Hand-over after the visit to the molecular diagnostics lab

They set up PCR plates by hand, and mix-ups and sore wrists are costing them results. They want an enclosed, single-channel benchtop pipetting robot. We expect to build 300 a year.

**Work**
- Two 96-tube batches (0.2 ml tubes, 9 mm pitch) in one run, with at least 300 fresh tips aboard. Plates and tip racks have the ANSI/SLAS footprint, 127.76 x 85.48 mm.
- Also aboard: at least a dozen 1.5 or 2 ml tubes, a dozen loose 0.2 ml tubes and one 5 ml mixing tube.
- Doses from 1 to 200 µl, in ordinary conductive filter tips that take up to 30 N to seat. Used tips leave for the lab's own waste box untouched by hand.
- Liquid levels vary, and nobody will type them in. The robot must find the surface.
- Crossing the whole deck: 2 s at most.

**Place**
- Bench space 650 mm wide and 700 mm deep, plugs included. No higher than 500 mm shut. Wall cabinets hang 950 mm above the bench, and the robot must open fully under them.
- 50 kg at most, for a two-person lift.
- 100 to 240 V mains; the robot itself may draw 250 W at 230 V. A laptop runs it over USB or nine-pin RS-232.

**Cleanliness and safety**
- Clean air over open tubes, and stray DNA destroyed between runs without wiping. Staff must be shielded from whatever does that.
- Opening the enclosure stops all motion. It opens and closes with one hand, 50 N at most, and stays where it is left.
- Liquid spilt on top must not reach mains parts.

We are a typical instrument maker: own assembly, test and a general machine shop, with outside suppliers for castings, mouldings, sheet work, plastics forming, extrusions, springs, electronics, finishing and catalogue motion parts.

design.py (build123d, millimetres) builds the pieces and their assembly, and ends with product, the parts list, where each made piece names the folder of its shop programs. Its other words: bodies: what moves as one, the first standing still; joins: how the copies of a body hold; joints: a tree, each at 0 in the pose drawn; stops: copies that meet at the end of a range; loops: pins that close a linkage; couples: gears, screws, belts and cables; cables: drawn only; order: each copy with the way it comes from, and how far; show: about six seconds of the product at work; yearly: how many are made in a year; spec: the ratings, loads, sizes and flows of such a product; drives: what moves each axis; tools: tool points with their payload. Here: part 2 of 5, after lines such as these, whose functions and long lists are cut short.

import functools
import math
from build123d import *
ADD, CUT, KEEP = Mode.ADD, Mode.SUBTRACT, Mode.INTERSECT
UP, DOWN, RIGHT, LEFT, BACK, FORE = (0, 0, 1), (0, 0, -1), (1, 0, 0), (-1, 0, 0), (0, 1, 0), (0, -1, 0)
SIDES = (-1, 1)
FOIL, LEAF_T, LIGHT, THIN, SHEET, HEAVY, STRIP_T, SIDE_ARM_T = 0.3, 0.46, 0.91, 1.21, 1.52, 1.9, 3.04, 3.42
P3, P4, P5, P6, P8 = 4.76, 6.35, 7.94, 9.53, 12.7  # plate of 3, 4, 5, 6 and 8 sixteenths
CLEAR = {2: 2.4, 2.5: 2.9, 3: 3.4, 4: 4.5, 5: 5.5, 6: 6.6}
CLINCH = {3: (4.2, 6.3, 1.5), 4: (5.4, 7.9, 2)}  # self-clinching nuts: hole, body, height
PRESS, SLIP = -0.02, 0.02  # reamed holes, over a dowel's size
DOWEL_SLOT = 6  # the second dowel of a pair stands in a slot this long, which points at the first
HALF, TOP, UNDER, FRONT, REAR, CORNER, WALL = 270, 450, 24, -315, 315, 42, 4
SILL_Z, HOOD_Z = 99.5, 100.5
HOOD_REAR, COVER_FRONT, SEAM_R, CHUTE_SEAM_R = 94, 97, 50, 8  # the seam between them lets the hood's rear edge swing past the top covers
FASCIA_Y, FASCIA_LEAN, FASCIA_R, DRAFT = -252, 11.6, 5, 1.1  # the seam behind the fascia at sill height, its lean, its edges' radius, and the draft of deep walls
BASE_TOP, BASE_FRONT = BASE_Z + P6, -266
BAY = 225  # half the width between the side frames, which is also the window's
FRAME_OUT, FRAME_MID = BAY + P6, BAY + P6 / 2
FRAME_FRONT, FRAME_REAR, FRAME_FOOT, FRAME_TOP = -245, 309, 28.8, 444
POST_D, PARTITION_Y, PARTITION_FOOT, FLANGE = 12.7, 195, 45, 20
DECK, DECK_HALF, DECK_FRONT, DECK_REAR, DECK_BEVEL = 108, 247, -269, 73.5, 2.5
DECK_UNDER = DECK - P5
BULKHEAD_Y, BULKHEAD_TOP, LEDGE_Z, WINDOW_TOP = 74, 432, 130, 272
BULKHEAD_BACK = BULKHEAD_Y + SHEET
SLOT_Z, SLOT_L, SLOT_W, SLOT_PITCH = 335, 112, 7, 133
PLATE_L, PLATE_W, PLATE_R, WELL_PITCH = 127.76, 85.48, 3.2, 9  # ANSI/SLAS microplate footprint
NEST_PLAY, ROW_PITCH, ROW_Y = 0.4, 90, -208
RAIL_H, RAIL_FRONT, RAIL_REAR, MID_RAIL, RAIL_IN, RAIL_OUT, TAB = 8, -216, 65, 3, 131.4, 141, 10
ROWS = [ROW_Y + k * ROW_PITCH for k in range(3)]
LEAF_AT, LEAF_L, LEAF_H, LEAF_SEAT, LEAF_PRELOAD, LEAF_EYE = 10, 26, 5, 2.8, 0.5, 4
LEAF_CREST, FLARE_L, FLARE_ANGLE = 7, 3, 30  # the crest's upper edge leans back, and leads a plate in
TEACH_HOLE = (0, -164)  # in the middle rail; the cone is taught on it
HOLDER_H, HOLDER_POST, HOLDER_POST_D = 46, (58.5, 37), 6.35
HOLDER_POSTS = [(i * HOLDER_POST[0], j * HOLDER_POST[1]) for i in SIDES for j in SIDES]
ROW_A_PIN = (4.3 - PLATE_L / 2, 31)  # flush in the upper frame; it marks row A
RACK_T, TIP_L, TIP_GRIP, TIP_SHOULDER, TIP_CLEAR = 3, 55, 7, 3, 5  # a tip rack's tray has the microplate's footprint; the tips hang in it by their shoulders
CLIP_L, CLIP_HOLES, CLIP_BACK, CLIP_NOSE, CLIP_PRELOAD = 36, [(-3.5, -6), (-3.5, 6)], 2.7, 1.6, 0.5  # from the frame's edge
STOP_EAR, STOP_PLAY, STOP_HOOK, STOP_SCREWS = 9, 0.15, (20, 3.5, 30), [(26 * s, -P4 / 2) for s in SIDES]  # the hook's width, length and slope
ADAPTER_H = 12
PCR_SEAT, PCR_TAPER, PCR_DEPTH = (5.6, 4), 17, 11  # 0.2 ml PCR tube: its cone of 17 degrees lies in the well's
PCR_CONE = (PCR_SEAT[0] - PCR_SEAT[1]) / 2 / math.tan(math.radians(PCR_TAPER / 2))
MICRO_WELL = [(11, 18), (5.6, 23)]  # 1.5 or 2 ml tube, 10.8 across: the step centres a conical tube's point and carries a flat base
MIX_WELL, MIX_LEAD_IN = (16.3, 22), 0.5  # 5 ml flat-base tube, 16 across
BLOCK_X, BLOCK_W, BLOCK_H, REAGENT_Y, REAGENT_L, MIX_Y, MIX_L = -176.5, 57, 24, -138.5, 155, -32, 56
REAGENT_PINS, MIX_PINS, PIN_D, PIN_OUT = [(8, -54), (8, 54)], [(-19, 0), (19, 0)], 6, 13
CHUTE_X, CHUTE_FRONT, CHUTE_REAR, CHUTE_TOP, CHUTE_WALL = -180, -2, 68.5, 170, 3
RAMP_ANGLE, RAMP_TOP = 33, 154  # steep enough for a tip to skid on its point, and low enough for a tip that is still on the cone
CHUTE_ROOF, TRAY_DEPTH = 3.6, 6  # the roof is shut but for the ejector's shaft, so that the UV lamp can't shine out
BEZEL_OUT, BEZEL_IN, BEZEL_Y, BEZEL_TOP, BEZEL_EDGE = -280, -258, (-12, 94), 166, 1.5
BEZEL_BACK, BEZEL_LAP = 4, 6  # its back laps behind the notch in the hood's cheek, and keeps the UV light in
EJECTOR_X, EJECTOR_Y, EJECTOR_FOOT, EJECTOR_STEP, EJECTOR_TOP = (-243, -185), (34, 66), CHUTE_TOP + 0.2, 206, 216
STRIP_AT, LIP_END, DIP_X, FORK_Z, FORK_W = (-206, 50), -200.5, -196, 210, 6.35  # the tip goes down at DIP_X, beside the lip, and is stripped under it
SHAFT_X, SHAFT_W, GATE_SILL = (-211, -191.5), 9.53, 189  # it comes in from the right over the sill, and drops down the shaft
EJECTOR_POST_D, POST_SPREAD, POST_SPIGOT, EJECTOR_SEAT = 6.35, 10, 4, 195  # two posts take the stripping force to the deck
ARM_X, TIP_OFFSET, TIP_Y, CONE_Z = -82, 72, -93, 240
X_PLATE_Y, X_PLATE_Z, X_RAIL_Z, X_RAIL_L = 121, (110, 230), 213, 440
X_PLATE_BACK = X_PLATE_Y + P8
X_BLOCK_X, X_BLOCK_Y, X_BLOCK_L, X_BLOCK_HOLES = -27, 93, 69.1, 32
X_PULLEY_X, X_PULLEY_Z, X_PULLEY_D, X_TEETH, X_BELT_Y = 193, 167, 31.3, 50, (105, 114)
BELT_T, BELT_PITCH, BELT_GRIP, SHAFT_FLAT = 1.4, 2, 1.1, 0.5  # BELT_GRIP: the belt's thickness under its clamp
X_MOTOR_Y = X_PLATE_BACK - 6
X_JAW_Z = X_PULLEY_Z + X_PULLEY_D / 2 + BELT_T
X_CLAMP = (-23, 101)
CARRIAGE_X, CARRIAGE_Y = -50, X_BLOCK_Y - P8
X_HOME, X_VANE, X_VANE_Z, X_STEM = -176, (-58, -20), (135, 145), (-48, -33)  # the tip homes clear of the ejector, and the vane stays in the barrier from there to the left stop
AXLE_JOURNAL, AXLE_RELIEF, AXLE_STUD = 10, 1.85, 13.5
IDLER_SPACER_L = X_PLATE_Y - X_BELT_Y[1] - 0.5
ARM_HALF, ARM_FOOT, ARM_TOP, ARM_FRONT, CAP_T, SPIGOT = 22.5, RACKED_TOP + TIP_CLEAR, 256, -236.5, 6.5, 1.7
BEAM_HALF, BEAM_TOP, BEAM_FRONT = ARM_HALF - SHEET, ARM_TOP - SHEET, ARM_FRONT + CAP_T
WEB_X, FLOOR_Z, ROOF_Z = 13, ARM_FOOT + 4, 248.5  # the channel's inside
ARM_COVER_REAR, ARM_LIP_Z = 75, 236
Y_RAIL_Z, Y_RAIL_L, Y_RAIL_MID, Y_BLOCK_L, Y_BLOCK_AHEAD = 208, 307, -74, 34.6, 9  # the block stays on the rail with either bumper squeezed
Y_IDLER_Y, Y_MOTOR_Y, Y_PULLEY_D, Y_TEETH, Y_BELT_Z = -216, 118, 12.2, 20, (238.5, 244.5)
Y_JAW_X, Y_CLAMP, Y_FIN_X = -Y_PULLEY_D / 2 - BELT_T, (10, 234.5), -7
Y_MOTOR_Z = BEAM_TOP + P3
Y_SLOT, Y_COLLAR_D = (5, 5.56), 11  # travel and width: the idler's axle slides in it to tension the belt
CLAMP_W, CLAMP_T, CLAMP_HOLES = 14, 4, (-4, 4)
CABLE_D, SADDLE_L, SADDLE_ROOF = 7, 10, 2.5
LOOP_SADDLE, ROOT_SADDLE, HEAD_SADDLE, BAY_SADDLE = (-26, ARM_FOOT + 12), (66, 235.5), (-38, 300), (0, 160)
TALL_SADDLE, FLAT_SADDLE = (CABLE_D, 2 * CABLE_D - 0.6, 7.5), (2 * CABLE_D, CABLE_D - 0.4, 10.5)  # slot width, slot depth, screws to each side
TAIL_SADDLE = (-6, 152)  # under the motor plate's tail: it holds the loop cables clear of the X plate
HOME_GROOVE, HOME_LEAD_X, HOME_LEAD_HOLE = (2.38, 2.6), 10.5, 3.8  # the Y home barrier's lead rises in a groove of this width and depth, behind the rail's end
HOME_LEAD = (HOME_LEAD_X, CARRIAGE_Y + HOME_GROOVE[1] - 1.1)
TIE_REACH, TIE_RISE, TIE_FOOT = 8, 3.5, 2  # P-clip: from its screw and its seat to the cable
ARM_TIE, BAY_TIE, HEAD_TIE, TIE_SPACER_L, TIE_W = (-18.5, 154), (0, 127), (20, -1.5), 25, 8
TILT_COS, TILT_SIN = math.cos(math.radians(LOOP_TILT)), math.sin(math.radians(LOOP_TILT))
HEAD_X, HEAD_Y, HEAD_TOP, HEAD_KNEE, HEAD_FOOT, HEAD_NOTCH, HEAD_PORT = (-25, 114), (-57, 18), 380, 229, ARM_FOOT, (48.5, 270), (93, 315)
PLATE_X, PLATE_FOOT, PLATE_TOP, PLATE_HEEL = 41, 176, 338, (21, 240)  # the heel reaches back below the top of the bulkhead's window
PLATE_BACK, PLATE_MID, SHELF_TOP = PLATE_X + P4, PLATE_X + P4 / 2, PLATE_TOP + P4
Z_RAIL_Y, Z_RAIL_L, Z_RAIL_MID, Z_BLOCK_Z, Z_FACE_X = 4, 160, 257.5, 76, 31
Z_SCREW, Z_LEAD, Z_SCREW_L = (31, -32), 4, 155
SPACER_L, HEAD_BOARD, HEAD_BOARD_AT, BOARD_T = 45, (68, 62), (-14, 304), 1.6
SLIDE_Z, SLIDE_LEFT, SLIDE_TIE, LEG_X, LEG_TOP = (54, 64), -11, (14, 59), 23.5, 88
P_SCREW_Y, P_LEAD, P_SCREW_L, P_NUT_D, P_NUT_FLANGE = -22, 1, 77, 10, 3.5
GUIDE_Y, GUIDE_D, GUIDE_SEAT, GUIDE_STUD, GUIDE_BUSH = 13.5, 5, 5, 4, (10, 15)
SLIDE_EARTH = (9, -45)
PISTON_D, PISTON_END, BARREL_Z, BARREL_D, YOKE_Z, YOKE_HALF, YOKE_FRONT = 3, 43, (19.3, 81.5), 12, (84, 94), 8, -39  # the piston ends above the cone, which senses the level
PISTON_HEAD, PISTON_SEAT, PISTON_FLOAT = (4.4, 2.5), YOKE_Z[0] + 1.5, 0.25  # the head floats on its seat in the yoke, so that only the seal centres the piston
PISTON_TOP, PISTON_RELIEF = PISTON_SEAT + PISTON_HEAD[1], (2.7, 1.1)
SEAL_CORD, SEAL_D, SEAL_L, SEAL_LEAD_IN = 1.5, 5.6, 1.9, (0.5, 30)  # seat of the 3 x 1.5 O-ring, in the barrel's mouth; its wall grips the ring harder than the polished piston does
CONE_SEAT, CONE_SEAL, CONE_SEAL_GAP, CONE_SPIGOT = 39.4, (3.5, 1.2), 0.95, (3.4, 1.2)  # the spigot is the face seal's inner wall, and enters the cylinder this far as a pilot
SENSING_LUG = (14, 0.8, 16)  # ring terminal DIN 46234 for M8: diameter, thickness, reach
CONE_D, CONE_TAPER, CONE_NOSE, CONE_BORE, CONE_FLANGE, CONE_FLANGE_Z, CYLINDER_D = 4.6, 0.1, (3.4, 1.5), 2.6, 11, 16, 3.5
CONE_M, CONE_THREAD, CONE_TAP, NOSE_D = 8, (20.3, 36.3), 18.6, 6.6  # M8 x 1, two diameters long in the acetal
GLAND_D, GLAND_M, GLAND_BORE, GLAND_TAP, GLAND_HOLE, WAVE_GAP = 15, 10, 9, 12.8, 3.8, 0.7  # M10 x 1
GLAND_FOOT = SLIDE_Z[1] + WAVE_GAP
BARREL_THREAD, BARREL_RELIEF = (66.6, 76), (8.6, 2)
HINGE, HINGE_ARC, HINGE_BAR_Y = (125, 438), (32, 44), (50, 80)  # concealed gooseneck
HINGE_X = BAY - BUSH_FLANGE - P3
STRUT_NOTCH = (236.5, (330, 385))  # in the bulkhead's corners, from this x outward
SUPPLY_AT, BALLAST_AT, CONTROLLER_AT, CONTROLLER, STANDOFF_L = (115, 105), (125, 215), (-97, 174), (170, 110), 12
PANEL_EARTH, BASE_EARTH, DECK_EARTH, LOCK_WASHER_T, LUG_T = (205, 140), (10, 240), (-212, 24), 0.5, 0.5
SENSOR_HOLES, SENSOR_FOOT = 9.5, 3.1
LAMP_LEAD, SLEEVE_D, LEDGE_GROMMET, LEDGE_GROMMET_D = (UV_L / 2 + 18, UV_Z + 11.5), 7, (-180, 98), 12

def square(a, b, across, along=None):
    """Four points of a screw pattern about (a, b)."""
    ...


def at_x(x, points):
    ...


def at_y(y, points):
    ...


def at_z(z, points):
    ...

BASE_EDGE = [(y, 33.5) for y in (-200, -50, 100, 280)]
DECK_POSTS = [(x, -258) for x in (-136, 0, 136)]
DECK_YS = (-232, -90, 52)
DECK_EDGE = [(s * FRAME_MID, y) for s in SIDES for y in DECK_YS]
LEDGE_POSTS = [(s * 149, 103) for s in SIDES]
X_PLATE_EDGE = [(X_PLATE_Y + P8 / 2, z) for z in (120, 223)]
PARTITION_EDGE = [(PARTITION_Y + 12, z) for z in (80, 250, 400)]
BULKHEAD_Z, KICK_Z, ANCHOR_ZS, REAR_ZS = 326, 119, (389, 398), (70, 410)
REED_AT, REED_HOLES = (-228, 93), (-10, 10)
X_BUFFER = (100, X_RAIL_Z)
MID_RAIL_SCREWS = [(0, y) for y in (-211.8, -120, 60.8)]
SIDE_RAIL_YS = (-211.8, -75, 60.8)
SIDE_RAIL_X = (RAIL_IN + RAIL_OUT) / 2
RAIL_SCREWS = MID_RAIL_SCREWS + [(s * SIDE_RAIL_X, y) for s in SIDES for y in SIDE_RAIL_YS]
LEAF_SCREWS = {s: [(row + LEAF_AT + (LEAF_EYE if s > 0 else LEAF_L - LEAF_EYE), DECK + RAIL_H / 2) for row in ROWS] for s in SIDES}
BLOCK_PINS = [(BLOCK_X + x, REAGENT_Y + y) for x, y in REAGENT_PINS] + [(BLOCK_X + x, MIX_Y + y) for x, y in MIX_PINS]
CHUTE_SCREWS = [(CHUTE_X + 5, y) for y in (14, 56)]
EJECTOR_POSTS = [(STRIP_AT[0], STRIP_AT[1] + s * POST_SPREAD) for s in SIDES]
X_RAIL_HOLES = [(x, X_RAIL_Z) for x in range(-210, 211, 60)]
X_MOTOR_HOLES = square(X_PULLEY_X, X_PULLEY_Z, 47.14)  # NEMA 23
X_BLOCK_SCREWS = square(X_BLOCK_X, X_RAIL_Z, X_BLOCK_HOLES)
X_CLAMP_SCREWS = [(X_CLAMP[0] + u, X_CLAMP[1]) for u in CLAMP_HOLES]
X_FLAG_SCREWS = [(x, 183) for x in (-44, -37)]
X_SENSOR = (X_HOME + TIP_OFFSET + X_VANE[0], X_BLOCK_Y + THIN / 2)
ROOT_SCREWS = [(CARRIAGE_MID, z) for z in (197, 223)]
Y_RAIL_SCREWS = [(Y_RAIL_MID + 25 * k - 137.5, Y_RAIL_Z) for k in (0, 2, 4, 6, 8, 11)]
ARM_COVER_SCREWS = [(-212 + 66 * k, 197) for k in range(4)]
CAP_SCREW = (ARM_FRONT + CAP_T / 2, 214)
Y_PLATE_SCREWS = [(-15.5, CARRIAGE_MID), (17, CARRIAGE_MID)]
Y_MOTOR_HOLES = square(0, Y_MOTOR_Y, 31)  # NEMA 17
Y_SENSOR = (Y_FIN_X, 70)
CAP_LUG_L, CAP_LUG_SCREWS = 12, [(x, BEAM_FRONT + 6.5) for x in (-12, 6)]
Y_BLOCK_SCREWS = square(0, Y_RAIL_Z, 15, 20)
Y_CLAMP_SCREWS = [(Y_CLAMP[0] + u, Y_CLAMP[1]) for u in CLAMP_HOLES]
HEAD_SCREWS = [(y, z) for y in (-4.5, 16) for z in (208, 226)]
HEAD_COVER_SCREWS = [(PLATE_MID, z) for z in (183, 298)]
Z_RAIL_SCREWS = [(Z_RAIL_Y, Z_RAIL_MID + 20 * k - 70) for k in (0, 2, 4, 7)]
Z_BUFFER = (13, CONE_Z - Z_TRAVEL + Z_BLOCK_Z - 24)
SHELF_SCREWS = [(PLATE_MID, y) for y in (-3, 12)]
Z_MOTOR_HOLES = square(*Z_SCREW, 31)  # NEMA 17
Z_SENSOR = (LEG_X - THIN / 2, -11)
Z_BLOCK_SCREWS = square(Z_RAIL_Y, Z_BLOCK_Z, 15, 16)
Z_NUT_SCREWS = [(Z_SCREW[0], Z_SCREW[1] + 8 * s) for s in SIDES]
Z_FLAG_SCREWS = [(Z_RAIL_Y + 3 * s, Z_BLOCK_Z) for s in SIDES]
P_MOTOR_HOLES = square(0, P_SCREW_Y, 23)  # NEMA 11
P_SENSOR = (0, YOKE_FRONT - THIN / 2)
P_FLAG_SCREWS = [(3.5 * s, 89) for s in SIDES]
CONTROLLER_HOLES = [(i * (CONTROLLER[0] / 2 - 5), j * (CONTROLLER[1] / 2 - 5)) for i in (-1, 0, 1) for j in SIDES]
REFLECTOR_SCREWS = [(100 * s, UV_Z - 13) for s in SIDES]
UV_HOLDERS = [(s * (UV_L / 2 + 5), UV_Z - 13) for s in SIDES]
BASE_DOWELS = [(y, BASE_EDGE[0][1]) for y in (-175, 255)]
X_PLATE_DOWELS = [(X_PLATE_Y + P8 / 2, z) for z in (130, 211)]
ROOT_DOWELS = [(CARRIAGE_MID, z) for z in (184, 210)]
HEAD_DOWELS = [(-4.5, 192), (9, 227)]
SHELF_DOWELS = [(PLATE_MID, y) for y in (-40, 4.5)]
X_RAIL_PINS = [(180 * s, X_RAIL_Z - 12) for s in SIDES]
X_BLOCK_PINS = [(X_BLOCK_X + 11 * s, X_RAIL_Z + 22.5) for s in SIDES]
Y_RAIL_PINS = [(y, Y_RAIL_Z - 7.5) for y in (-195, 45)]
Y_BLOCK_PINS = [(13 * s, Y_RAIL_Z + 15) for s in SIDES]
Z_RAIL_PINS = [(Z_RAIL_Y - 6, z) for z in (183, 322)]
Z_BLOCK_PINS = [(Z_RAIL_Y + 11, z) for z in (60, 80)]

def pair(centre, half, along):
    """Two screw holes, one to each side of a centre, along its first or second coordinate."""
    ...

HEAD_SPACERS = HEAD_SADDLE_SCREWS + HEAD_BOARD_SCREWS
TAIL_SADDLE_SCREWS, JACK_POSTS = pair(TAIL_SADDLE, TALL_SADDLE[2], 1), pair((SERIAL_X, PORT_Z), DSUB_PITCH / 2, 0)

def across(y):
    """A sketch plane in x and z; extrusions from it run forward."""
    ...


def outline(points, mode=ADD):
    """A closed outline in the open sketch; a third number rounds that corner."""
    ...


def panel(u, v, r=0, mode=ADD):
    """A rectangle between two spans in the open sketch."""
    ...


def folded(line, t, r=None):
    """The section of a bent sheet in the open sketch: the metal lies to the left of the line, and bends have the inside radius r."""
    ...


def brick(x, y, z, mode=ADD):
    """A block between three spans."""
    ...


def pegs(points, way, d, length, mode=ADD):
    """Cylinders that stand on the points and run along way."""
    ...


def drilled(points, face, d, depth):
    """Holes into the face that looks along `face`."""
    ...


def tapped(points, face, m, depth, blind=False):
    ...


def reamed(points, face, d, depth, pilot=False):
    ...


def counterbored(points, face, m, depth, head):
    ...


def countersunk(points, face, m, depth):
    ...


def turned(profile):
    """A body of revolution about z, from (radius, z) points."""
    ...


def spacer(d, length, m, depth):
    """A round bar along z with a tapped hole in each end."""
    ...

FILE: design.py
def make_side_frame(slot=DOWEL_SLOT):
    """One piece for both sides, about its middle plane."""
    with BuildPart() as part:
        with BuildSketch(Plane.YZ):
            outline([(FRAME_FRONT, FRAME_FOOT, 2), (FRAME_REAR, FRAME_FOOT), (FRAME_REAR, FRAME_TOP, 2), (COVER_FRONT + 3, FRAME_TOP, 2), (COVER_FRONT + 3, BULKHEAD_TOP, 2),
                     (BULKHEAD_BACK, BULKHEAD_TOP, 1), (BULKHEAD_BACK, DECK_UNDER), (FRAME_FRONT, DECK_UNDER, 2)])
            for y, z in (((-200, 30), (50, 80)), ((224, 286), (55, 230)), ((224, 286), (255, 415)), ((105, 180), (255, 385))):
                panel(y, z, 10, CUT)
        extrude(amount=P6 / 2, both=True)
        side = lambda points: at_x(P6 / 2, points)
        drilled(side(BASE_EDGE + PARTITION_EDGE), RIGHT, CLEAR[4], P6)
        drilled(side(X_PLATE_EDGE), RIGHT, CLEAR[5], P6)
        reamed(side([BASE_DOWELS[0], X_PLATE_DOWELS[0]]), RIGHT, 4 + SLIP, P6)
        if slot:
            with BuildSketch(Plane.YZ):
                for at, turn in ((BASE_DOWELS[1], 0), (X_PLATE_DOWELS[1], 90)):
                    with Locations(at):
                        SlotOverall(slot, 4 + SLIP, rotation=turn)
            extrude(amount=P6, both=True, mode=CUT)
        tapped(side([HINGE, X_BUFFER]), RIGHT, 4, P6)
        tapped(side([(REED_AT[0] + u, REED_AT[1]) for u in REED_HOLES]), RIGHT, 3, P6)
        tapped([(0, y, DECK_UNDER) for y in DECK_YS], UP, 4, 10, blind=True)
        tapped([(0, BULKHEAD_BACK, z) for z in (KICK_Z, BULKHEAD_Z, *ANCHOR_ZS)], FORE, 4, 10, blind=True)
        tapped([(0, FRAME_REAR, z) for z in REAR_ZS], BACK, 4, 9, blind=True)
    return part.part


def make_deck_post():
    return spacer(POST_D, DECK_UNDER - BASE_TOP, 4, 11)


def make_ledge_post():
    return spacer(POST_D, LEDGE_Z - P4 - BASE_TOP, 4, 11)


def make_deck(bevel=DECK_BEVEL):
    with BuildPart() as part:
        with BuildSketch(Plane.XY.offset(DECK)):
            panel((-DECK_HALF, DECK_HALF), (DECK_FRONT, DECK_REAR), 2)
        extrude(amount=-P5)
        if bevel:
            with BuildSketch(Plane.YZ):
                outline([(DECK_FRONT, DECK - bevel), (DECK_FRONT + bevel, DECK), (DECK_FRONT, DECK)])
            extrude(amount=DECK_HALF, both=True, mode=CUT)
        countersunk(at_z(DECK, DECK_POSTS + DECK_EDGE), UP, 4, P5)
        tapped(at_z(DECK, RAIL_SCREWS + CHUTE_SCREWS), UP, 3, P5)
        tapped(at_z(DECK, [DECK_EARTH]), UP, 4, P5)  # under the chute
        reamed(at_z(DECK, BLOCK_PINS), UP, PIN_D + PRESS, P5)
        countersunk(at_z(DECK_UNDER, EJECTOR_POSTS), DOWN, 3, P5)
    return part.part


def make_ledge():
    with BuildPart() as part:
        with BuildSketch(Plane.XY.offset(LEDGE_Z)):
            panel((-BAY + 0.5, BAY - 0.5), (BULKHEAD_Y + 0.3, X_PLATE_Y - 0.3), 1)
        extrude(amount=-P4)
        countersunk(at_z(LEDGE_Z, LEDGE_POSTS), UP, 4, P4)
        tapped(at_z(LEDGE_Z, pair(X_SENSOR, SENSOR_HOLES, 1)), UP, 3, P4)
        drilled(at_z(LEDGE_Z, [LEDGE_GROMMET]), UP, LEDGE_GROMMET_D, P4)  # the home barrier's plug passes it
    return part.part


def make_kick_strip():
    with BuildPart() as part:
        with BuildSketch(across(BULKHEAD_Y)):
            panel((-DECK_HALF + 2, DECK_HALF - 2), (DECK + 0.2, LEDGE_Z), 1)
        extrude(amount=STRIP_T)
        drilled([(s * FRAME_MID, BULKHEAD_Y, KICK_Z) for s in SIDES], BACK, CLEAR[4], STRIP_T)
    return part.part


def make_bulkhead():
    relief = 2 * SHEET + 0.3
    with BuildPart() as part:
        with BuildSketch(Plane.XY.offset(DECK_UNDER + 1)):
            folded([(-DECK_HALF, COVER_FRONT + 3), (-DECK_HALF, BULKHEAD_Y), (DECK_HALF, BULKHEAD_Y), (DECK_HALF, COVER_FRONT + 3)], SHEET)
        extrude(amount=BULKHEAD_TOP - relief - DECK_UNDER - 1)
        with BuildSketch(across(BULKHEAD_BACK)):
            panel((-BAY, BAY), (0, WINDOW_TOP + relief), 1)
        extrude(amount=SHEET, mode=CUT)
        with BuildSketch(Plane.YZ):  # two lips stiffen it against the air gasket
            folded([(BULKHEAD_Y + 16, BULKHEAD_TOP), (BULKHEAD_Y, BULKHEAD_TOP), (BULKHEAD_Y, WINDOW_TOP), (BULKHEAD_Y + 16, WINDOW_TOP)], SHEET)
        extrude(amount=HINGE_X - 3, both=True)
        with BuildSketch(across(BULKHEAD_BACK)):
            with Locations((0, SLOT_Z)):
                with GridLocations(SLOT_PITCH, 0, 3, 1):
                    SlotOverall(SLOT_L, SLOT_W)
        extrude(amount=SHEET, mode=CUT)
        for s in SIDES:
            brick((s * STRUT_NOTCH[0], s * HALF), (BULKHEAD_Y - 1, COVER_FRONT + 4), STRUT_NOTCH[1], CUT)
        drilled([(s * FRAME_MID, BULKHEAD_Y, z) for s in SIDES for z in (KICK_Z, BULKHEAD_Z, *ANCHOR_ZS)], FORE, CLEAR[4], SHEET)
        drilled(at_y(BULKHEAD_Y, REFLECTOR_SCREWS + UV_HOLDERS), FORE, CLINCH[3][0], SHEET)
        drilled([(s * LAMP_LEAD[0], BULKHEAD_Y, LAMP_LEAD[1]) for s in SIDES], FORE, SLEEVE_D, SHEET)  # lamp leads
    return part.part


def nest_rail(spans, nest_side):
    """A rail along y whose cross tabs part the three rows; the first span is the rail's x, and the second the tabs'."""
    stops = [(RAIL_FRONT, ROWS[0])] + [(row + PLATE_W + NEST_PLAY, nxt) for row, nxt in zip(ROWS, ROWS[1:] + [RAIL_REAR])]
    with BuildSketch(Plane.XY.offset(DECK)) as plan:
        panel(spans[0], (RAIL_FRONT, RAIL_REAR))
        for y in stops:
            panel(spans[1], y)
        if nest_side:
            for row in ROWS:
                panel((nest_side * RAIL_IN, nest_side * (RAIL_IN + LEAF_SEAT)), (row + LEAF_AT - 2, row + LEAF_AT + LEAF_L + 2), mode=CUT)
        inside = lambda v: sum(plan.face().is_inside(Vector(v) + Vector(i, j) * 0.3) for i in SIDES for j in SIDES) == 3
        fillet(plan.vertices().filter_by(inside), 1.7)
    extrude(plan.sketch, amount=RAIL_H)


def make_middle_rail():
    with BuildPart() as part:
        nest_rail([(-MID_RAIL, MID_RAIL), (-TAB, TAB)], 0)
        countersunk(at_z(DECK + RAIL_H, MID_RAIL_SCREWS), UP, 3, RAIL_H)
        drilled(at_z(DECK + RAIL_H, [TEACH_HOLE]), UP, 2.5, RAIL_H)
    return part.part


def side_rail(s):
    with BuildPart() as part:
        nest_rail([(s * RAIL_IN, s * RAIL_OUT), (s * (RAIL_IN - TAB), s * RAIL_OUT)], s)
        countersunk([(s * SIDE_RAIL_X, y, DECK + RAIL_H) for y in SIDE_RAIL_YS], UP, 3, RAIL_H)
        tapped(at_x(s * (RAIL_IN + LEAF_SEAT), LEAF_SCREWS[s]), (-s, 0, 0), 2, 3.5, blind=True)
    return part.part


def make_right_rail():
    return side_rail(1)


def make_left_rail():
    return side_rail(-1)


def make_nest_leaf():
    """Presses a plate against the middle rail; about its screw, with the rail's face at z = 0 and its own x upward."""
    reach, end = RAIL_IN + LEAF_SEAT - MID_RAIL - PLATE_L - LEAF_T + LEAF_PRELOAD, LEAF_L - LEAF_EYE
    root, a = LEAF_H / 2 + 0.8, math.radians(FLARE_ANGLE)
    with BuildPart() as part:
        with BuildSketch(Plane.YZ):
            folded([(-LEAF_EYE, 0), (LEAF_EYE, 0), (end - LEAF_CREST, reach), (end, reach)], LEAF_T, 1.9)
        extrude(amount=LEAF_H / 2, both=True)
        with BuildSketch(across(end)):
            folded([(0, reach), (root, reach), (root + FLARE_L * math.cos(a), reach - FLARE_L * math.sin(a))], LEAF_T, 1.9)
        extrude(amount=LEAF_CREST - 1)
        drilled([(0, 0, LEAF_T)], UP, CLEAR[2], LEAF_T)
    return part.part


def make_holder_frame():
    with BuildPart() as part:
        with BuildSketch():
            RectangleRounded(PLATE_L, PLATE_W, PLATE_R)
            RectangleRounded(2 * HOLDER_POST[0] - 6, 2 * HOLDER_POST[1] - 3, 7, mode=CUT)
        extrude(amount=-P4)
        countersunk(at_z(0, HOLDER_POSTS), UP, 3, P4)
        tapped([(PLATE_L / 2 + x, y, 0) for x, y in CLIP_HOLES], UP, 2, P4)
        tapped(at_x(-PLATE_L / 2, STOP_SCREWS), LEFT, 2, 4, blind=True)
        reamed(at_z(0, [ROW_A_PIN]), UP, 3 + PRESS, P4)
    return part.part


def make_holder_post():
    return spacer(HOLDER_POST_D, HOLDER_H - 2 * P4, 3, 7)


def make_rack_clip():
    """Its flank of 45 degrees presses a rack's tray down and against the stop; about the upper frame's lower edge."""
    flank = lambda x: (x, P4 + RACK_T - CLIP_PRELOAD - x)
    with BuildPart() as part:
        with BuildSketch(Plane.XZ):
            folded([(1.6, P4 + 10), flank(-CLIP_NOSE), flank(CLIP_BACK), (CLIP_BACK, 0), (-7, 0)], FOIL, 1.3)
        extrude(amount=CLIP_L / 2, both=True)
        drilled(at_z(0, CLIP_HOLES), UP, CLEAR[2], FOIL)
    return part.part


def make_rack_stop():
    """Opposite the clip: the tray butts on it, between its ears and under its hook. About the upper frame's left top edge."""
    half, (width, length, slope), knee = PLATE_W / 2 + STOP_PLAY, STOP_HOOK, RACK_T + 0.5
    with BuildPart() as part:
        with BuildSketch(Plane.XY.offset(-P4)):
            folded([(STOP_EAR, -half), (0, -half), (0, half), (STOP_EAR, half)], LIGHT)
        extrude(amount=P4 + RACK_T - 0.6)
        with BuildSketch(Plane.XZ):
            folded([(0, 0), (0, knee), (length * math.cos(math.radians(slope)), knee + length * math.sin(math.radians(slope)))], LIGHT)
        extrude(amount=width / 2, both=True)
        drilled(at_x(0, STOP_SCREWS), RIGHT, CLEAR[2], LIGHT)
    return part.part


def pcr_wells(points):
    """Conical seats for 0.2 ml tubes, under these points of a top face."""
    drilled(points, UP, PCR_SEAT[1], PCR_DEPTH)
    with Locations(*points):
        Cone(PCR_SEAT[1] / 2, PCR_SEAT[0] / 2, PCR_CONE, align=(Align.CENTER, Align.CENTER, Align.MAX), mode=CUT)


ADAPTER_WELLS = [(WELL_PITCH * (i - 5.5), WELL_PITCH * (j - 3.5), ADAPTER_H) for j in range(8) for i in range(12)]
REAGENT_WELLS = [(-20.5, WELL_PITCH * (k - 7.5), BLOCK_H) for k in range(16)]


def make_tube_adapter():
    """Takes 96 tubes of 0.2 ml."""
    with BuildPart() as part:
        with BuildSketch():
            RectangleRounded(PLATE_L, PLATE_W, PLATE_R)
            panel((-7, 7), (-PLATE_W / 2 - 5, -PLATE_W / 2 + 3.5), 3.3, CUT)
        extrude(amount=ADAPTER_H)
        pcr_wells(ADAPTER_WELLS)
    return part.part


def tube_block(length, wells, pins):
    with BuildSketch() as plan:
        RectangleRounded(BLOCK_W, length, 1.5)
    extrude(plan.sketch, amount=BLOCK_H)
    for d, depth in MICRO_WELL:
        drilled(at_z(BLOCK_H, wells), UP, d, depth)
    drilled(at_z(0, pins), DOWN, PIN_D + 0.2, PIN_OUT + 1)


def make_reagent_block():
    """Sixteen tubes of 0.2 ml, and sixteen of 1.5 or 2 ml."""
    with BuildPart() as part:
        tube_block(REAGENT_L, [(x, 2 * WELL_PITCH * (k - 3.5)) for x in (-1.5, 17.5) for k in range(8)], REAGENT_PINS)
        pcr_wells(REAGENT_WELLS)
    return part.part


def make_mix_block(lead_in=MIX_LEAD_IN):
    """One tube of 5 ml and four of 1.5 ml."""
    with BuildPart() as part:
        tube_block(MIX_L, square(0, 0, 33), MIX_PINS)
        drilled([(0, 0, BLOCK_H)], UP, *MIX_WELL)
        if lead_in:
            chamfer(part.edges(Select.LAST).group_by(Axis.Z)[-1], lead_in)
    return part.part


def under_ramp(drop):
    """All that lies under the chute's floor, lowered by drop; the floor's upper end is level but for its draft."""
    foot, far = DECK + CHUTE_WALL - drop, CHUTE_X + 5
    knee = BEZEL_IN + (RAMP_TOP - DECK - CHUTE_WALL) / math.tan(math.radians(RAMP_ANGLE))
    with BuildPart(mode=Mode.PRIVATE) as wedge:
        with BuildSketch(across(CHUTE_REAR)):
            outline([(BEZEL_IN, DECK - 5), (far, DECK - 5), (far, RAMP_TOP - drop + (far - knee) * math.tan(math.radians(DRAFT))), (knee, RAMP_TOP - drop), (BEZEL_IN, foot)])
        extrude(amount=CHUTE_REAR - CHUTE_FRONT)
    return wedge.part


def chute_passage():
    """The room over the ramp, which is lower under the tray; a side core draws it out to the left."""
    front, step, rear, high = CHUTE_FRONT + CHUTE_WALL, EJECTOR_Y[0] + 1, CHUTE_REAR - CHUTE_WALL, CHUTE_TOP - CHUTE_ROOF
    low = CHUTE_TOP - TRAY_DEPTH - CHUTE_WALL
    with BuildPart() as room:
        with BuildSketch(Plane.YZ.offset(BEZEL_IN)):
            outline([(front, DECK), (rear, DECK), (rear, high), (step, high), (step, low), (front, low)])
        extrude(amount=CHUTE_X - CHUTE_WALL - BEZEL_IN, taper=DRAFT)
        add(under_ramp(0), mode=CUT)
    return room.part


def chute_underside():
    """Cores out the wedge under the ramp, and the holes for the ejector's posts."""
    with BuildPart() as room:
        with BuildSketch(Plane.XY.offset(DECK)):
            panel((BEZEL_IN + 4, CHUTE_X - CHUTE_WALL), (CHUTE_FRONT + CHUTE_WALL, CHUTE_REAR - CHUTE_WALL))
        extrude(amount=RAMP_TOP - DECK, taper=DRAFT)
        add(under_ramp(CHUTE_WALL), mode=KEEP)
        pegs(at_z(DECK, EJECTOR_POSTS), UP, EJECTOR_POST_D + 0.65, RAMP_TOP - DECK)
    return room.part

def make_chute():
    with BuildPart() as part:
        with BuildSketch(Plane.XY.offset(DECK)):
            outline([(BEZEL_IN - 5, CHUTE_FRONT), (CHUTE_X, CHUTE_FRONT, 3), (CHUTE_X, CHUTE_REAR, 3), (BEZEL_IN - 5, CHUTE_REAR)])
        extrude(amount=CHUTE_TOP - DECK, taper=DRAFT)
        split(bisect_by=Plane.YZ.offset(BEZEL_IN))
        with BuildSketch(Plane.XY.offset(DECK)):
            with Locations(*[(x - 1, y) for x, y in CHUTE_SCREWS]):
                RectangleRounded(12, 10, 2)
        extrude(amount=CHUTE_WALL)
        add([chute_passage(), chute_underside()], mode=CUT)
        with BuildSketch(Plane.XY.offset(CHUTE_TOP)):  # a blind tray in front of the ejector, and the mouth under it
            panel((BEZEL_IN + CHUTE_WALL, CHUTE_X - CHUTE_WALL - 1), (CHUTE_FRONT + CHUTE_WALL + 1, EJECTOR_Y[0] - 1), 2)
            panel(SHAFT_X, [y + s * (EJECTOR_POST_D / 2 + 0.6) for s, (_, y) in zip(SIDES, EJECTOR_POSTS)], 3)
        extrude(amount=-TRAY_DEPTH, taper=DRAFT, mode=CUT)
        drilled(at_z(DECK + CHUTE_WALL, CHUTE_SCREWS), UP, CLEAR[3], CHUTE_WALL)
    return part.part


def make_chute_bezel(edge=BEZEL_EDGE):
    with BuildPart() as part:
        for lap, length in ((BEZEL_LAP, BEZEL_BACK), (0, BEZEL_IN - BEZEL_OUT)):
            front, top = BEZEL_Y[0] - lap, BEZEL_TOP + lap
            with BuildSketch(Plane.YZ.offset(BEZEL_IN)):
                outline([(front, HOOD_Z, 3), (BEZEL_Y[1], HOOD_Z, 6), (BEZEL_Y[1], top, 3), (front, top, 3)])
                panel((CHUTE_FRONT + CHUTE_WALL, CHUTE_REAR - CHUTE_WALL), (DECK + 2, BEZEL_TOP - 11), 5, CUT)
            extrude(amount=-length)
        if edge:
            chamfer(part.faces().sort_by(Axis.X)[0].outer_wire().edges(), edge)
        with BuildSketch(Plane.YZ.offset(BEZEL_OUT)):
            panel((BEZEL_Y[0] + 10, BEZEL_Y[1] - 10), (DECK, BEZEL_TOP - 9), 5)
        extrude(amount=BEZEL_IN - BEZEL_OUT - BEZEL_BACK, mode=CUT)
    return part.part


def make_ejector():
    """The tip goes down the shaft, moves left under the forked lip, and stays there as the cone rises. The gate is too narrow for its collar."""
    (x, y), right = STRIP_AT, EJECTOR_X[1] + 12
    with BuildPart() as part:
        with BuildSketch(Plane.XY.offset(EJECTOR_FOOT)):
            panel(EJECTOR_X, EJECTOR_Y, 1.5)
        extrude(amount=EJECTOR_TOP - EJECTOR_FOOT)
        brick((LIP_END, right), (EJECTOR_Y[0] - 1, EJECTOR_Y[1] + 1), (EJECTOR_STEP, EJECTOR_TOP), CUT)
        for span, width, (floor, top) in ((SHAFT_X, SHAFT_W, (EJECTOR_FOOT, FORK_Z)), ((x - FORK_W / 2, right), FORK_W, (GATE_SILL, EJECTOR_TOP))):
            with BuildSketch(Plane.XY.offset(floor)):
                with Locations((sum(span) / 2, y)):
                    SlotOverall(span[1] - span[0], width)
            extrude(amount=top - floor, mode=CUT)
        counterbored(at_z(EJECTOR_TOP, EJECTOR_POSTS), UP, 3, EJECTOR_TOP - EJECTOR_FOOT, EJECTOR_TOP - EJECTOR_SEAT)
        drilled(at_z(EJECTOR_FOOT, EJECTOR_POSTS), DOWN, EJECTOR_POST_D + 0.05, POST_SPIGOT)
    return part.part


def make_ejector_post():
    return spacer(EJECTOR_POST_D, EJECTOR_FOOT + POST_SPIGOT - DECK, 3, 11)


# ---- X axis
def make_x_plate():
    with BuildPart() as part:
        with BuildSketch(across(X_PLATE_BACK)):
            panel((-BAY, BAY), X_PLATE_Z)
            with Locations((-X_PULLEY_X, X_PULLEY_Z)):
                SlotOverall(22, 6, mode=CUT)  # for a DIN 508 T-nut: the idler slides to tension the belt
        extrude(amount=P8)
        with BuildSketch(across(X_PLATE_BACK)):
            panel((X_PULLEY_X - 31, BAY + 20), (X_PULLEY_Z - 31, X_PULLEY_Z + 31), 6.5)
        extrude(amount=X_PLATE_BACK - X_MOTOR_Y, mode=CUT)
        drilled([(X_PULLEY_X, X_MOTOR_Y, X_PULLEY_Z)], BACK, 38.2, P8)  # NEMA 23 pilot
        tapped(at_y(X_MOTOR_Y, X_MOTOR_HOLES), BACK, 4, P8)
        drilled(at_y(X_PLATE_BACK, X_RAIL_HOLES), BACK, CLEAR[6], P8)
        reamed(at_y(X_PLATE_BACK, X_RAIL_PINS), BACK, 4 + PRESS, P8)
        for s in SIDES:
            tapped(at_x(s * BAY, X_PLATE_EDGE), (s, 0, 0), 5, 9, blind=True)
            reamed(at_x(s * BAY, X_PLATE_DOWELS), (s, 0, 0), 4 + PRESS, 8)
    return part.part


def make_x_carriage():
    """It fills the beam's root."""
    with BuildPart() as part:
        with BuildSketch(across(X_BLOCK_Y)):
            outline([(CARRIAGE_X, FLOOR_Z + 0.2, 2), (WEB_X, FLOOR_Z + 0.2, 1), (WEB_X, 236, 1), (-10, 236, 5), (-10, ROOF_Z, 1), (CARRIAGE_X, ROOF_Z, 8)])
        extrude(amount=P8)
        with BuildSketch(across(X_BLOCK_Y)):
            panel((X_CLAMP[0] - 9, X_CLAMP[0] + 9), (X_JAW_Z, X_JAW_Z + 7), 1)
        extrude(amount=X_BLOCK_Y - X_BELT_Y[1])
        brick([HOME_LEAD_X + s * HOME_GROOVE[0] / 2 for s in SIDES], (CARRIAGE_Y, CARRIAGE_Y + HOME_GROOVE[1]), (FLOOR_Z, ROOF_Z), CUT)
        counterbored(at_y(CARRIAGE_Y, X_BLOCK_SCREWS), FORE, 5, P8, 5.7)
        tapped(at_x(WEB_X, ROOT_SCREWS), RIGHT, 5, 12.5, blind=True)
        reamed(at_x(WEB_X, ROOT_DOWELS), RIGHT, 4 + SLIP, 9)
        reamed(at_y(CARRIAGE_Y, X_BLOCK_PINS), FORE, 3 + PRESS, P8)
        tapped(at_z(ROOF_Z, Y_PLATE_SCREWS[:1]), UP, 4, 7, blind=True)
        tapped(at_z(X_JAW_Z, X_CLAMP_SCREWS), DOWN, 3, 7)
        tapped(at_y(CARRIAGE_Y, X_FLAG_SCREWS), FORE, 3, P8)
    return part.part


def make_belt_clamp():
    """About its screws, with the heel at z = 0; the belt lies toward +y."""
    with BuildPart() as part:
        brick((-CLAMP_W / 2, CLAMP_W / 2), (-3, 13), (BELT_GRIP, BELT_GRIP + CLAMP_T))
        brick((-CLAMP_W / 2, CLAMP_W / 2), (-3, 3.5), (0, BELT_GRIP))
        drilled([(u, 0, 0) for u in CLAMP_HOLES], DOWN, CLEAR[3], BELT_GRIP + CLAMP_T)
    return part.part


def flag(points, screws, m):
    """A vane that breaks a light barrier."""
    with BuildPart() as part:
        with BuildSketch():
            outline(points)
        extrude(amount=THIN)
        drilled(at_z(0, screws), DOWN, CLEAR[m], THIN)
    return part.part


def make_x_flag():
    """It hangs behind the carriage, in front of the belt."""
    (left, right), (low, high), top = X_VANE, X_VANE_Z, X_FLAG_SCREWS[0][1] + 5
    return flag([(left, low, 1), (right, low, 1), (right, high, 1), (X_STEM[1], high, 3), (X_STEM[1], top, 2), (X_STEM[0], top, 2), (X_STEM[0], high, 3), (left, high, 1)], X_FLAG_SCREWS, 3)


def make_z_flag():
    y = Z_SENSOR[1]
    return flag([(10.5, 72.5, 1), (10.5, 79.5, 1), (y + 3, 79.5, 1), (y + 3, 93.5, 1), (y - 3, 93.5, 1), (y - 3, 72.5, 3)], Z_FLAG_SCREWS, 2)


def make_p_flag():
    return flag([(-6.5, 92.5, 1), (-6.5, 85, 1), (-3, 81, 1), (-3, 69, 1), (3, 69, 1), (3, 81, 1), (6.5, 85, 1), (6.5, 92.5, 1)], P_FLAG_SCREWS, 2)


def make_idler_spacer():
    """Along z from the X plate; its neck bears on the inner ring only."""
    with BuildPart() as part:
        turned([(0, 0), (6.7, 0), (7, 0.3), (7, IDLER_SPACER_L - 2), (4, IDLER_SPACER_L - 2), (4, IDLER_SPACER_L), (0, IDLER_SPACER_L)])
        drilled([(0, 0, IDLER_SPACER_L)], UP, 5.1, IDLER_SPACER_L)
    return part.part


def make_y_axle():
    """The stud points to -z from the collar's face; the wheel's journal is on the other side."""
    r, collar = 2.495, ROOF_Z - Y_BELT_Z[1] - 2
    top = collar + AXLE_JOURNAL
    with BuildPart() as part:
        turned([(0, -AXLE_STUD), (1.9, -AXLE_STUD), (2.5, 0.6 - AXLE_STUD), (2.5, -AXLE_RELIEF), (1.9, -AXLE_RELIEF), (1.9, 0), (Y_COLLAR_D / 2, 0), (Y_COLLAR_D / 2, collar),
                (r, collar), (r, top - 0.3), (r - 0.3, top), (0, top)])
        tapped([(0, 0, top)], UP, 3, 6, blind=True)
    return part.part


def make_x_idler():
    """Along z from its front face."""
    r = X_PULLEY_D / 2
    with BuildPart() as part:
        turned([(8.3, 0), (18, 0), (18, 1.1), (r, 1.1), (r, 11.1), (18, 11.1), (18, 12.2), (6.8, 12.2), (6.8, 11.1), (8.015, 11.1), (8.015, 0.3)])  # seat for two 625 bearings, set in retaining compound
    return part.part


# ---- Arm
BEAM_SECTION = [(-BEAM_HALF, ARM_FOOT), (BEAM_HALF, ARM_FOOT), (BEAM_HALF, BEAM_TOP - 1.6), (BEAM_HALF - 1.6, BEAM_TOP), (1.6 - BEAM_HALF, BEAM_TOP), (-BEAM_HALF, BEAM_TOP - 1.6),
                (-BEAM_HALF, ROOF_Z), (WEB_X, ROOF_Z), (WEB_X, FLOOR_Z), (-BEAM_HALF, FLOOR_Z)]
Y_SENSOR_SCREWS = pair(Y_SENSOR, SENSOR_HOLES, 0)
LOOP_SADDLE_SCREWS = [(LOOP_SADDLE[0] + s * TALL_SADDLE[2] * TILT_SIN, LOOP_SADDLE[1] + s * TALL_SADDLE[2] * TILT_COS) for s in SIDES]
ARM_SADDLE_SCREWS = LOOP_SADDLE_SCREWS + pair(ROOT_SADDLE, FLAT_SADDLE[2], 1)
CLAMP_ACCESS = [(TIP_Y + Y_BLOCK_AHEAD + y, z) for y, z in Y_CLAMP_SCREWS]


def tension_slot():
    with BuildSketch(Plane.XY.offset(ROOF_Z)) as slot:
        with Locations((0, Y_IDLER_Y)):
            SlotCenterToCenter(*Y_SLOT, rotation=90)
    extrude(slot.sketch, amount=ARM_TOP - ROOF_Z, mode=CUT)


def make_beam():
    """An extruded channel, open to the left."""
    with BuildPart() as part:
        with BuildSketch(across(X_BLOCK_Y)):
            outline(BEAM_SECTION)
        extrude(amount=X_BLOCK_Y - BEAM_FRONT)
        web = BEAM_HALF - WEB_X
        tapped(at_x(BEAM_HALF, Y_RAIL_SCREWS + ARM_SADDLE_SCREWS), RIGHT, 3, web)
        tapped(at_x(BEAM_HALF, ARM_COVER_SCREWS), RIGHT, 4, web)
        drilled(at_x(BEAM_HALF, ROOT_SCREWS), RIGHT, CLEAR[5], web)
        drilled(at_x(BEAM_HALF, CLAMP_ACCESS), RIGHT, 5.5, web)  # key holes
        drilled(at_z(BEAM_TOP, Y_SENSOR_SCREWS), UP, 6.5, BEAM_TOP - ROOF_Z)
        tapped(at_z(ARM_FOOT, Y_SENSOR_SCREWS), DOWN, 3, FLOOR_Z - ARM_FOOT)
        countersunk(at_z(ARM_FOOT, CAP_LUG_SCREWS), DOWN, 3, FLOOR_Z - ARM_FOOT)
        reamed(at_x(BEAM_HALF, ROOT_DOWELS), RIGHT, 4 + PRESS, web)
        reamed(at_x(BEAM_HALF, Y_RAIL_PINS), RIGHT, 3 + PRESS, web)
        tension_slot()
        drilled(at_z(BEAM_TOP, Y_PLATE_SCREWS[:1]), UP, CLEAR[4], BEAM_TOP - ROOF_Z)
        drilled([(*HOME_LEAD, BEAM_TOP)], UP, HOME_LEAD_HOLE, BEAM_TOP - ROOF_Z)
        tapped(at_z(BEAM_TOP, Y_PLATE_SCREWS[1:]), UP, 4, 12.5, blind=True)
    return part.part


def make_arm_cover():
    with BuildPart() as part:
        with BuildSketch(across(ARM_COVER_REAR)):
            folded([(ARM_HALF, ARM_FOOT), (ARM_HALF, ARM_TOP), (-ARM_HALF, ARM_TOP), (-ARM_HALF, ARM_LIP_Z)], SHEET)
        extrude(amount=ARM_COVER_REAR - ARM_FRONT)
        drilled(at_x(ARM_HALF, ARM_COVER_SCREWS), RIGHT, CLEAR[4], SHEET)
        drilled(at_x(ARM_HALF, ARM_SADDLE_SCREWS + [CAP_SCREW]), RIGHT, CLEAR[3], SHEET)
        tension_slot()
    return part.part


GROOVE_XS, GROOVE_Z, GROOVE_BALL, GROOVE_DEPTH = (-13.5, -4.5, 4.5, 13.5), (ARM_FOOT + 9, 245), 4.76, 1.5


def make_end_cap():
    with BuildPart() as part:
        with BuildSketch(across(BEAM_FRONT)):
            panel((-BEAM_HALF + 0.1, BEAM_HALF), (ARM_FOOT, BEAM_TOP - 0.1), 1.8)
        extrude(amount=CAP_T)
        with BuildSketch(across(BEAM_FRONT)):
            panel((-BEAM_HALF + 2, WEB_X - 0.1), (FLOOR_Z + 0.1, ROOF_Z - 0.1), 2)
        extrude(amount=-SPIGOT)
        with BuildSketch(across(BEAM_FRONT)):  # a lug takes the head's push on the end stop
            panel((-BEAM_HALF + 2, WEB_X - 0.1), (FLOOR_Z + 0.1, FLOOR_Z + 4.3), 2)
        extrude(amount=-CAP_LUG_L)
        tapped(at_z(FLOOR_Z, CAP_LUG_SCREWS), DOWN, 3, 4.5)
        r, y = GROOVE_BALL / 2, ARM_FRONT + GROOVE_DEPTH - GROOVE_BALL / 2
        with BuildPart(mode=Mode.PRIVATE) as groove:
            turned([(0, GROOVE_Z[0] - r), (r, GROOVE_Z[0] - r, r - 0.01), (r, GROOVE_Z[1] + r, r - 0.01), (0, GROOVE_Z[1] + r)])
        with Locations(*[(x, y, 0) for x in GROOVE_XS]):
            add(groove.part, rotation=(0, 0, -90), mode=CUT)
        tapped(at_x(BEAM_HALF, [CAP_SCREW]), RIGHT, 3, 5.5, blind=True)
    return part.part


def make_y_motor_plate():
    """Its tail holds the cables.."""
    front, rear, tail, tail_end = ARM_COVER_REAR + 3, Y_MOTOR_Y + 24, TAIL_SADDLE[0] + 6.5, ARM_TIE[1] + TIE_REACH + 5
    with BuildPart() as part:
        with BuildSketch(Plane.XY.offset(BEAM_TOP)):
            outline([(-ARM_HALF - 1.5, front, 3), (ARM_HALF + 1.5, front, 3), (ARM_HALF + 1.5, rear, 3), (tail, rear, 3), (tail, tail_end, 3), (-ARM_HALF - 1.5, tail_end, 3)])
        extrude(amount=P3)
        drilled(at_z(Y_MOTOR_Z, Y_PLATE_SCREWS), UP, CLEAR[4], P3)
        drilled([(0, Y_MOTOR_Y, Y_MOTOR_Z)], UP, 22.3, P3)  # NEMA 17 pilot
        drilled(at_z(Y_MOTOR_Z, Y_MOTOR_HOLES), UP, CLEAR[3], P3)
        drilled([(*HOME_LEAD, Y_MOTOR_Z)], UP, HOME_LEAD_HOLE, P3)
        tapped(at_z(Y_MOTOR_Z, [ARM_TIE] + TAIL_SADDLE_SCREWS), UP, 3, P3)
    return part.part


def make_y_carriage():
    """About the guide block's face."""
    left, half, foot, top = PLATE_BACK - TIP_OFFSET, Y_BLOCK_L / 2, Y_RAIL_Z - 20, Y_RAIL_Z + 23
    with BuildPart() as part:
        with BuildSketch(Plane.YZ):
            panel((-half, half), (foot, top))
        extrude(amount=left)
        with BuildSketch(Plane.YZ.offset(Y_JAW_X)):
            outline([(-half, top - 1), (half, top - 1), (half, ROOF_Z - 1, 1), (2.5, ROOF_Z - 1, 1), (2.5, top, 3.3), (-half, top)])
        extrude(amount=-8)
        brick((Y_FIN_X - 1, Y_FIN_X + 1), (-half, half), (FLOOR_Z + 5, foot))
        counterbored(at_x(left, Y_BLOCK_SCREWS), LEFT, 3, -left, -left - 13)
        tapped(at_x(left, [(y - Y_BLOCK_AHEAD, z) for y, z in HEAD_SCREWS]), LEFT, 3, 8, blind=True)
        tapped(at_x(Y_JAW_X, Y_CLAMP_SCREWS), RIGHT, 3, 8)
        reamed(at_x(left, [(y - Y_BLOCK_AHEAD, z) for y, z in HEAD_DOWELS]), LEFT, 3 + PRESS, 6.5, pilot=True)
        reamed(at_x(0, Y_BLOCK_PINS), RIGHT, 3 + PRESS, 6.5, pilot=True)
    return part.part


def saddle(width, depth, screws):
    """Clamps two cables to a flat face at z = 0; they run along y."""
    with BuildPart() as part:
        with BuildSketch(across(SADDLE_L / 2)):
            panel((-screws - 3.7, screws + 3.7), (0, depth + SADDLE_ROOF))
            panel((-width / 2, width / 2), (-9, depth), 3.3, CUT)
        extrude(amount=SADDLE_L)
        drilled([(s * screws, 0, 0) for s in SIDES], DOWN, CLEAR[3], depth + SADDLE_ROOF)
    return part.part


def make_tall_saddle():
    return saddle(*TALL_SADDLE)


def make_flat_saddle():
    return saddle(*FLAT_SADDLE)


# ---- Head
def make_head_plate():
    with BuildPart() as part:
        with BuildSketch(Plane.YZ.offset(PLATE_X)):
            front, rear = HEAD_Y[0] + SHEET, HEAD_Y[1] + 0.5
            outline([(front, PLATE_FOOT), (PLATE_HEEL[0], PLATE_FOOT), PLATE_HEEL, (rear, PLATE_HEEL[1] + 5), (rear, PLATE_TOP), (front, PLATE_TOP)])
            panel((-27, -11), (285, 325), 4, CUT)  # for the pipettor's leads
        extrude(amount=P4)
        counterbored(at_x(PLATE_X, HEAD_SCREWS), LEFT, 3, P4, 3.2)
        tapped(at_x(PLATE_X, Z_RAIL_SCREWS + [Z_BUFFER] + HEAD_SPACERS), LEFT, 3, P4)
        tapped(at_y(HEAD_Y[0] + SHEET, HEAD_COVER_SCREWS), FORE, 3, 6, blind=True)
        tapped(at_z(PLATE_TOP, SHELF_SCREWS), UP, 3, 7, blind=True)
        reamed(at_x(PLATE_X, HEAD_DOWELS), LEFT, 3 + SLIP, P4)
        reamed(at_x(PLATE_X, Z_RAIL_PINS), LEFT, 3 + PRESS, P4)
        reamed(at_z(PLATE_TOP, SHELF_DOWELS), UP, 2 + PRESS, 5)
    return part.part


def make_z_shelf(slot=DOWEL_SLOT):
    with BuildPart() as part:
        with BuildSketch(Plane.XY.offset(PLATE_TOP)):
            panel((9, 53), (HEAD_Y[0] + 2.5, 18), 3)
        extrude(amount=P4)
        drilled([(*Z_SCREW, SHELF_TOP)], UP, 22.2, P4)  # NEMA 17 pilot
        countersunk(at_z(PLATE_TOP, Z_MOTOR_HOLES), DOWN, 3, P4)
        drilled(at_z(SHELF_TOP, SHELF_SCREWS), UP, CLEAR[3], P4)
        reamed(at_z(SHELF_TOP, SHELF_DOWELS[:1]), UP, 2 + SLIP, P4)
        if slot:
            with BuildSketch(Plane.XY.offset(PLATE_TOP)):
                with Locations(SHELF_DOWELS[1]):
                    SlotOverall(slot, 2 + SLIP, rotation=90)
            extrude(amount=P4, mode=CUT)
        tapped(at_z(PLATE_TOP, pair(Z_SENSOR, SENSOR_HOLES, 0) + [HEAD_TIE]), DOWN, 3, P4)
    return part.part


def make_head_cover():
    (left, right), (front, rear), (notch_x, notch_z), relief = HEAD_X, HEAD_Y, HEAD_NOTCH, 2 * SHEET + 0.3
    with BuildPart() as part:
        with BuildSketch(Plane.XY.offset(HEAD_KNEE)):
            folded([(left, rear), (left, front), (right, front), (right, rear)], SHEET)
        extrude(amount=HEAD_TOP - relief - HEAD_KNEE)
        with BuildSketch(Plane.YZ.offset(left + relief)):
            folded([(rear, HEAD_TOP), (front, HEAD_TOP), (front, HEAD_KNEE)], SHEET)
        extrude(amount=right - left - 2 * relief)
        with BuildSketch(across(front + SHEET)):
            outline([(left + relief, HEAD_KNEE), (notch_x - 5, HEAD_FOOT, 1), (notch_x, HEAD_FOOT, 1), (notch_x, HEAD_KNEE)])
        extrude(amount=SHEET)
        with BuildSketch(across(front + relief)):  # the top's full width behind its bend, over the sides' edges
            panel((left, right), (HEAD_TOP - SHEET, HEAD_TOP))
        extrude(amount=front + relief - rear)
        for x in ((left, left + SHEET), (right - SHEET, right)):
            brick(x, (front + relief, rear), (HEAD_TOP - relief, HEAD_TOP - SHEET - 0.3))
        brick((notch_x, right + 1), (front - 1, rear + 1), (HEAD_FOOT, notch_z), CUT)
        brick((HEAD_PORT[0], right + 1), (front - 1, front + relief), (notch_z, HEAD_PORT[1]), CUT)
        drilled(at_y(front, HEAD_COVER_SCREWS), FORE, CLEAR[3], SHEET)
    return part.part


def board(size, holes):
    with BuildPart() as part:
        with BuildSketch():
            RectangleRounded(*size, 2)
        extrude(amount=BOARD_T)
        drilled(at_z(0, holes), DOWN, 3.2, BOARD_T)
    return part.part


HEAD_BOARD_HOLES = [(HEAD_BOARD_AT[0] - y, z - HEAD_BOARD_AT[1]) for y, z in HEAD_SPACERS]


def make_head_board():
    return board(HEAD_BOARD, HEAD_BOARD_HOLES)


def make_controller():
    return board(CONTROLLER, CONTROLLER_HOLES)


# ---- Pipettor
def make_z_slide():
    low, high = SLIDE_Z
    with BuildPart() as part:
        with BuildSketch(Plane.XY.offset(low)):
            outline([(-16, -53, 2), (PLATE_X - 2, -53, 2), (PLATE_X - 2, -19, 2), (Z_FACE_X, -11, 5), (Z_FACE_X, 19, 1), (SLIDE_LEFT, 19, 1), (SLIDE_LEFT, -1, 5), (-16, -6, 2)])
        extrude(amount=high - low)
        with BuildSketch(Plane.XY.offset(high)):
            panel((LEG_X, Z_FACE_X), (Z_RAIL_Y - 11.5, Z_RAIL_Y + 13.5))
        extrude(amount=LEG_TOP - high)
        drilled([(0, 0, high)], UP, BARREL_D, high - low)
        drilled([(0, P_SCREW_Y, low)], DOWN, 22.1, 2.2)  # NEMA 11 pilot
        drilled([(0, P_SCREW_Y, high)], UP, 7, high - low)
        counterbored(at_z(high, P_MOTOR_HOLES), UP, 2.5, high - low, 2.7)
        drilled([(*Z_SCREW, high)], UP, 10.3, high - low)
        tapped(at_z(high, Z_NUT_SCREWS + pair(P_SENSOR, SENSOR_HOLES, 1)), UP, 3, high - low)
        tapped([(*SLIDE_EARTH, high)], UP, 4, high - low)
        tapped([(0, GUIDE_Y, high)], UP, GUIDE_STUD, high - low)
        drilled([(0, GUIDE_Y, high)], UP, GUIDE_D, GUIDE_SEAT)
        tapped(at_x(SLIDE_LEFT, [SLIDE_TIE]), LEFT, 3, 5, blind=True)
        reamed(at_x(Z_FACE_X, Z_BLOCK_PINS), RIGHT, 2 + PRESS, 5)
        drilled(at_x(LEG_X, Z_BLOCK_SCREWS), LEFT, CLEAR[3], Z_FACE_X - LEG_X)
        tapped(at_x(LEG_X, Z_FLAG_SCREWS), LEFT, 2, Z_FACE_X - LEG_X)
    return part.part


def make_barrel():
    """Acetal: it is the cylinder, and insulates the cone. A land centres the wave washer, and its nose the gland."""
    (low, high), (start, end), (lead_in, slope) = BARREL_Z, BARREL_THREAD, SEAL_LEAD_IN
    r, crest, relief, nose = BARREL_D / 2 - 0.02, GLAND_M / 2, BARREL_RELIEF[0] / 2, GLAND_BORE / 2 - 0.05
    shoulder, land = SLIDE_Z[1] - 0.3, start - BARREL_RELIEF[1]
    with BuildPart() as part:
        turned([(0, low), (6.5, low), (7, low + 0.5), (7, SLIDE_Z[0]), (r, SLIDE_Z[0]), (r, shoulder - 0.3), (r - 0.3, shoulder), (crest, shoulder), (crest, land), (relief, land), (relief, start),
                (crest, start), (crest, end - 0.55), (nose, end), (nose, high - 0.3), (nose - 0.3, high), (0, high)])
        drilled([(0, 0, high)], UP, CYLINDER_D, high - low)
        drilled([(0, 0, high)], UP, SEAL_D, SEAL_L)
        with Locations((0, 0, high)):
            Cone(SEAL_D / 2, SEAL_D / 2 + lead_in * math.tan(math.radians(slope)), lead_in, align=(Align.CENTER, Align.CENTER, Align.MAX), mode=CUT)
        drilled([(0, 0, low)], DOWN, CONE_M - 1, CONE_SEAT - low)
        drilled([(0, 0, low)], DOWN, CONE_M, CONE_TAP)
    return part.part


def make_gland():
    """A knurled cap nut. It bottoms on the barrel's mouth and closes the O-ring's seat, clear of the piston; the wave washer under it draws the barrel's shoulder against the slide."""
    top, r = YOKE_Z[0], GLAND_D / 2
    with BuildPart() as part:
        turned([(0, GLAND_FOOT), (r - 0.4, GLAND_FOOT), (r, GLAND_FOOT + 0.4), (r, top - 0.4), (r - 0.4, top), (0, top)])
        drilled([(0, 0, top)], UP, GLAND_HOLE, top - GLAND_FOOT)
        drilled([(0, 0, GLAND_FOOT)], DOWN, GLAND_BORE, BARREL_Z[1] - GLAND_FOOT)
        drilled([(0, 0, GLAND_FOOT)], DOWN, GLAND_M, GLAND_TAP)
    return part.part


def make_cone():
    """The taper takes 50 and 200 ul conductive tips, and the nose finds one that stands 0.9 aside; the flange is knurled."""
    r, seat, (start, end), nose, face = CONE_D / 2 + CONE_TAPER / 2 * 8, BARREL_Z[0] - SENSING_LUG[1], CONE_THREAD, NOSE_D / 2, CONE_SEAT - CONE_SEAL_GAP
    spigot, top = CONE_SPIGOT[0] / 2, CONE_SEAT + CONE_SPIGOT[1]
    with BuildPart() as part:
        turned([(0, 0), (CONE_NOSE[0] / 2, 0), (CONE_D / 2 + CONE_TAPER / 2 * CONE_NOSE[1], CONE_NOSE[1]), (r, 8), (r, CONE_FLANGE_Z - 1), (CONE_FLANGE / 2, CONE_FLANGE_Z), (CONE_FLANGE / 2, seat),
                (nose, seat), (nose, start), (CONE_M / 2, start), (CONE_M / 2, end), (nose, end + 0.7), (nose, face), (spigot, face), (spigot, top - 0.4), (spigot - 0.15, top), (0, top)])
        drilled([(0, 0, 0)], DOWN, CONE_BORE, top)
    return part.part


def make_piston(stock=0):
    """3 across and 35 of stroke: 247 ul. Its end is tapered to enter the O-ring, and the wheel runs out in a relief under the head."""
    r, head, relief, run_out = PISTON_D / 2 + stock, PISTON_HEAD[0] / 2, PISTON_RELIEF[0] / 2, PISTON_SEAT - PISTON_RELIEF[1]
    with BuildPart() as part:
        turned([(0, PISTON_END), (r - 0.25, PISTON_END), (r, PISTON_END + 1), (r, run_out), (relief, run_out), (relief, PISTON_SEAT), (head, PISTON_SEAT), (head, PISTON_TOP), (0, PISTON_TOP)])
    return part.part
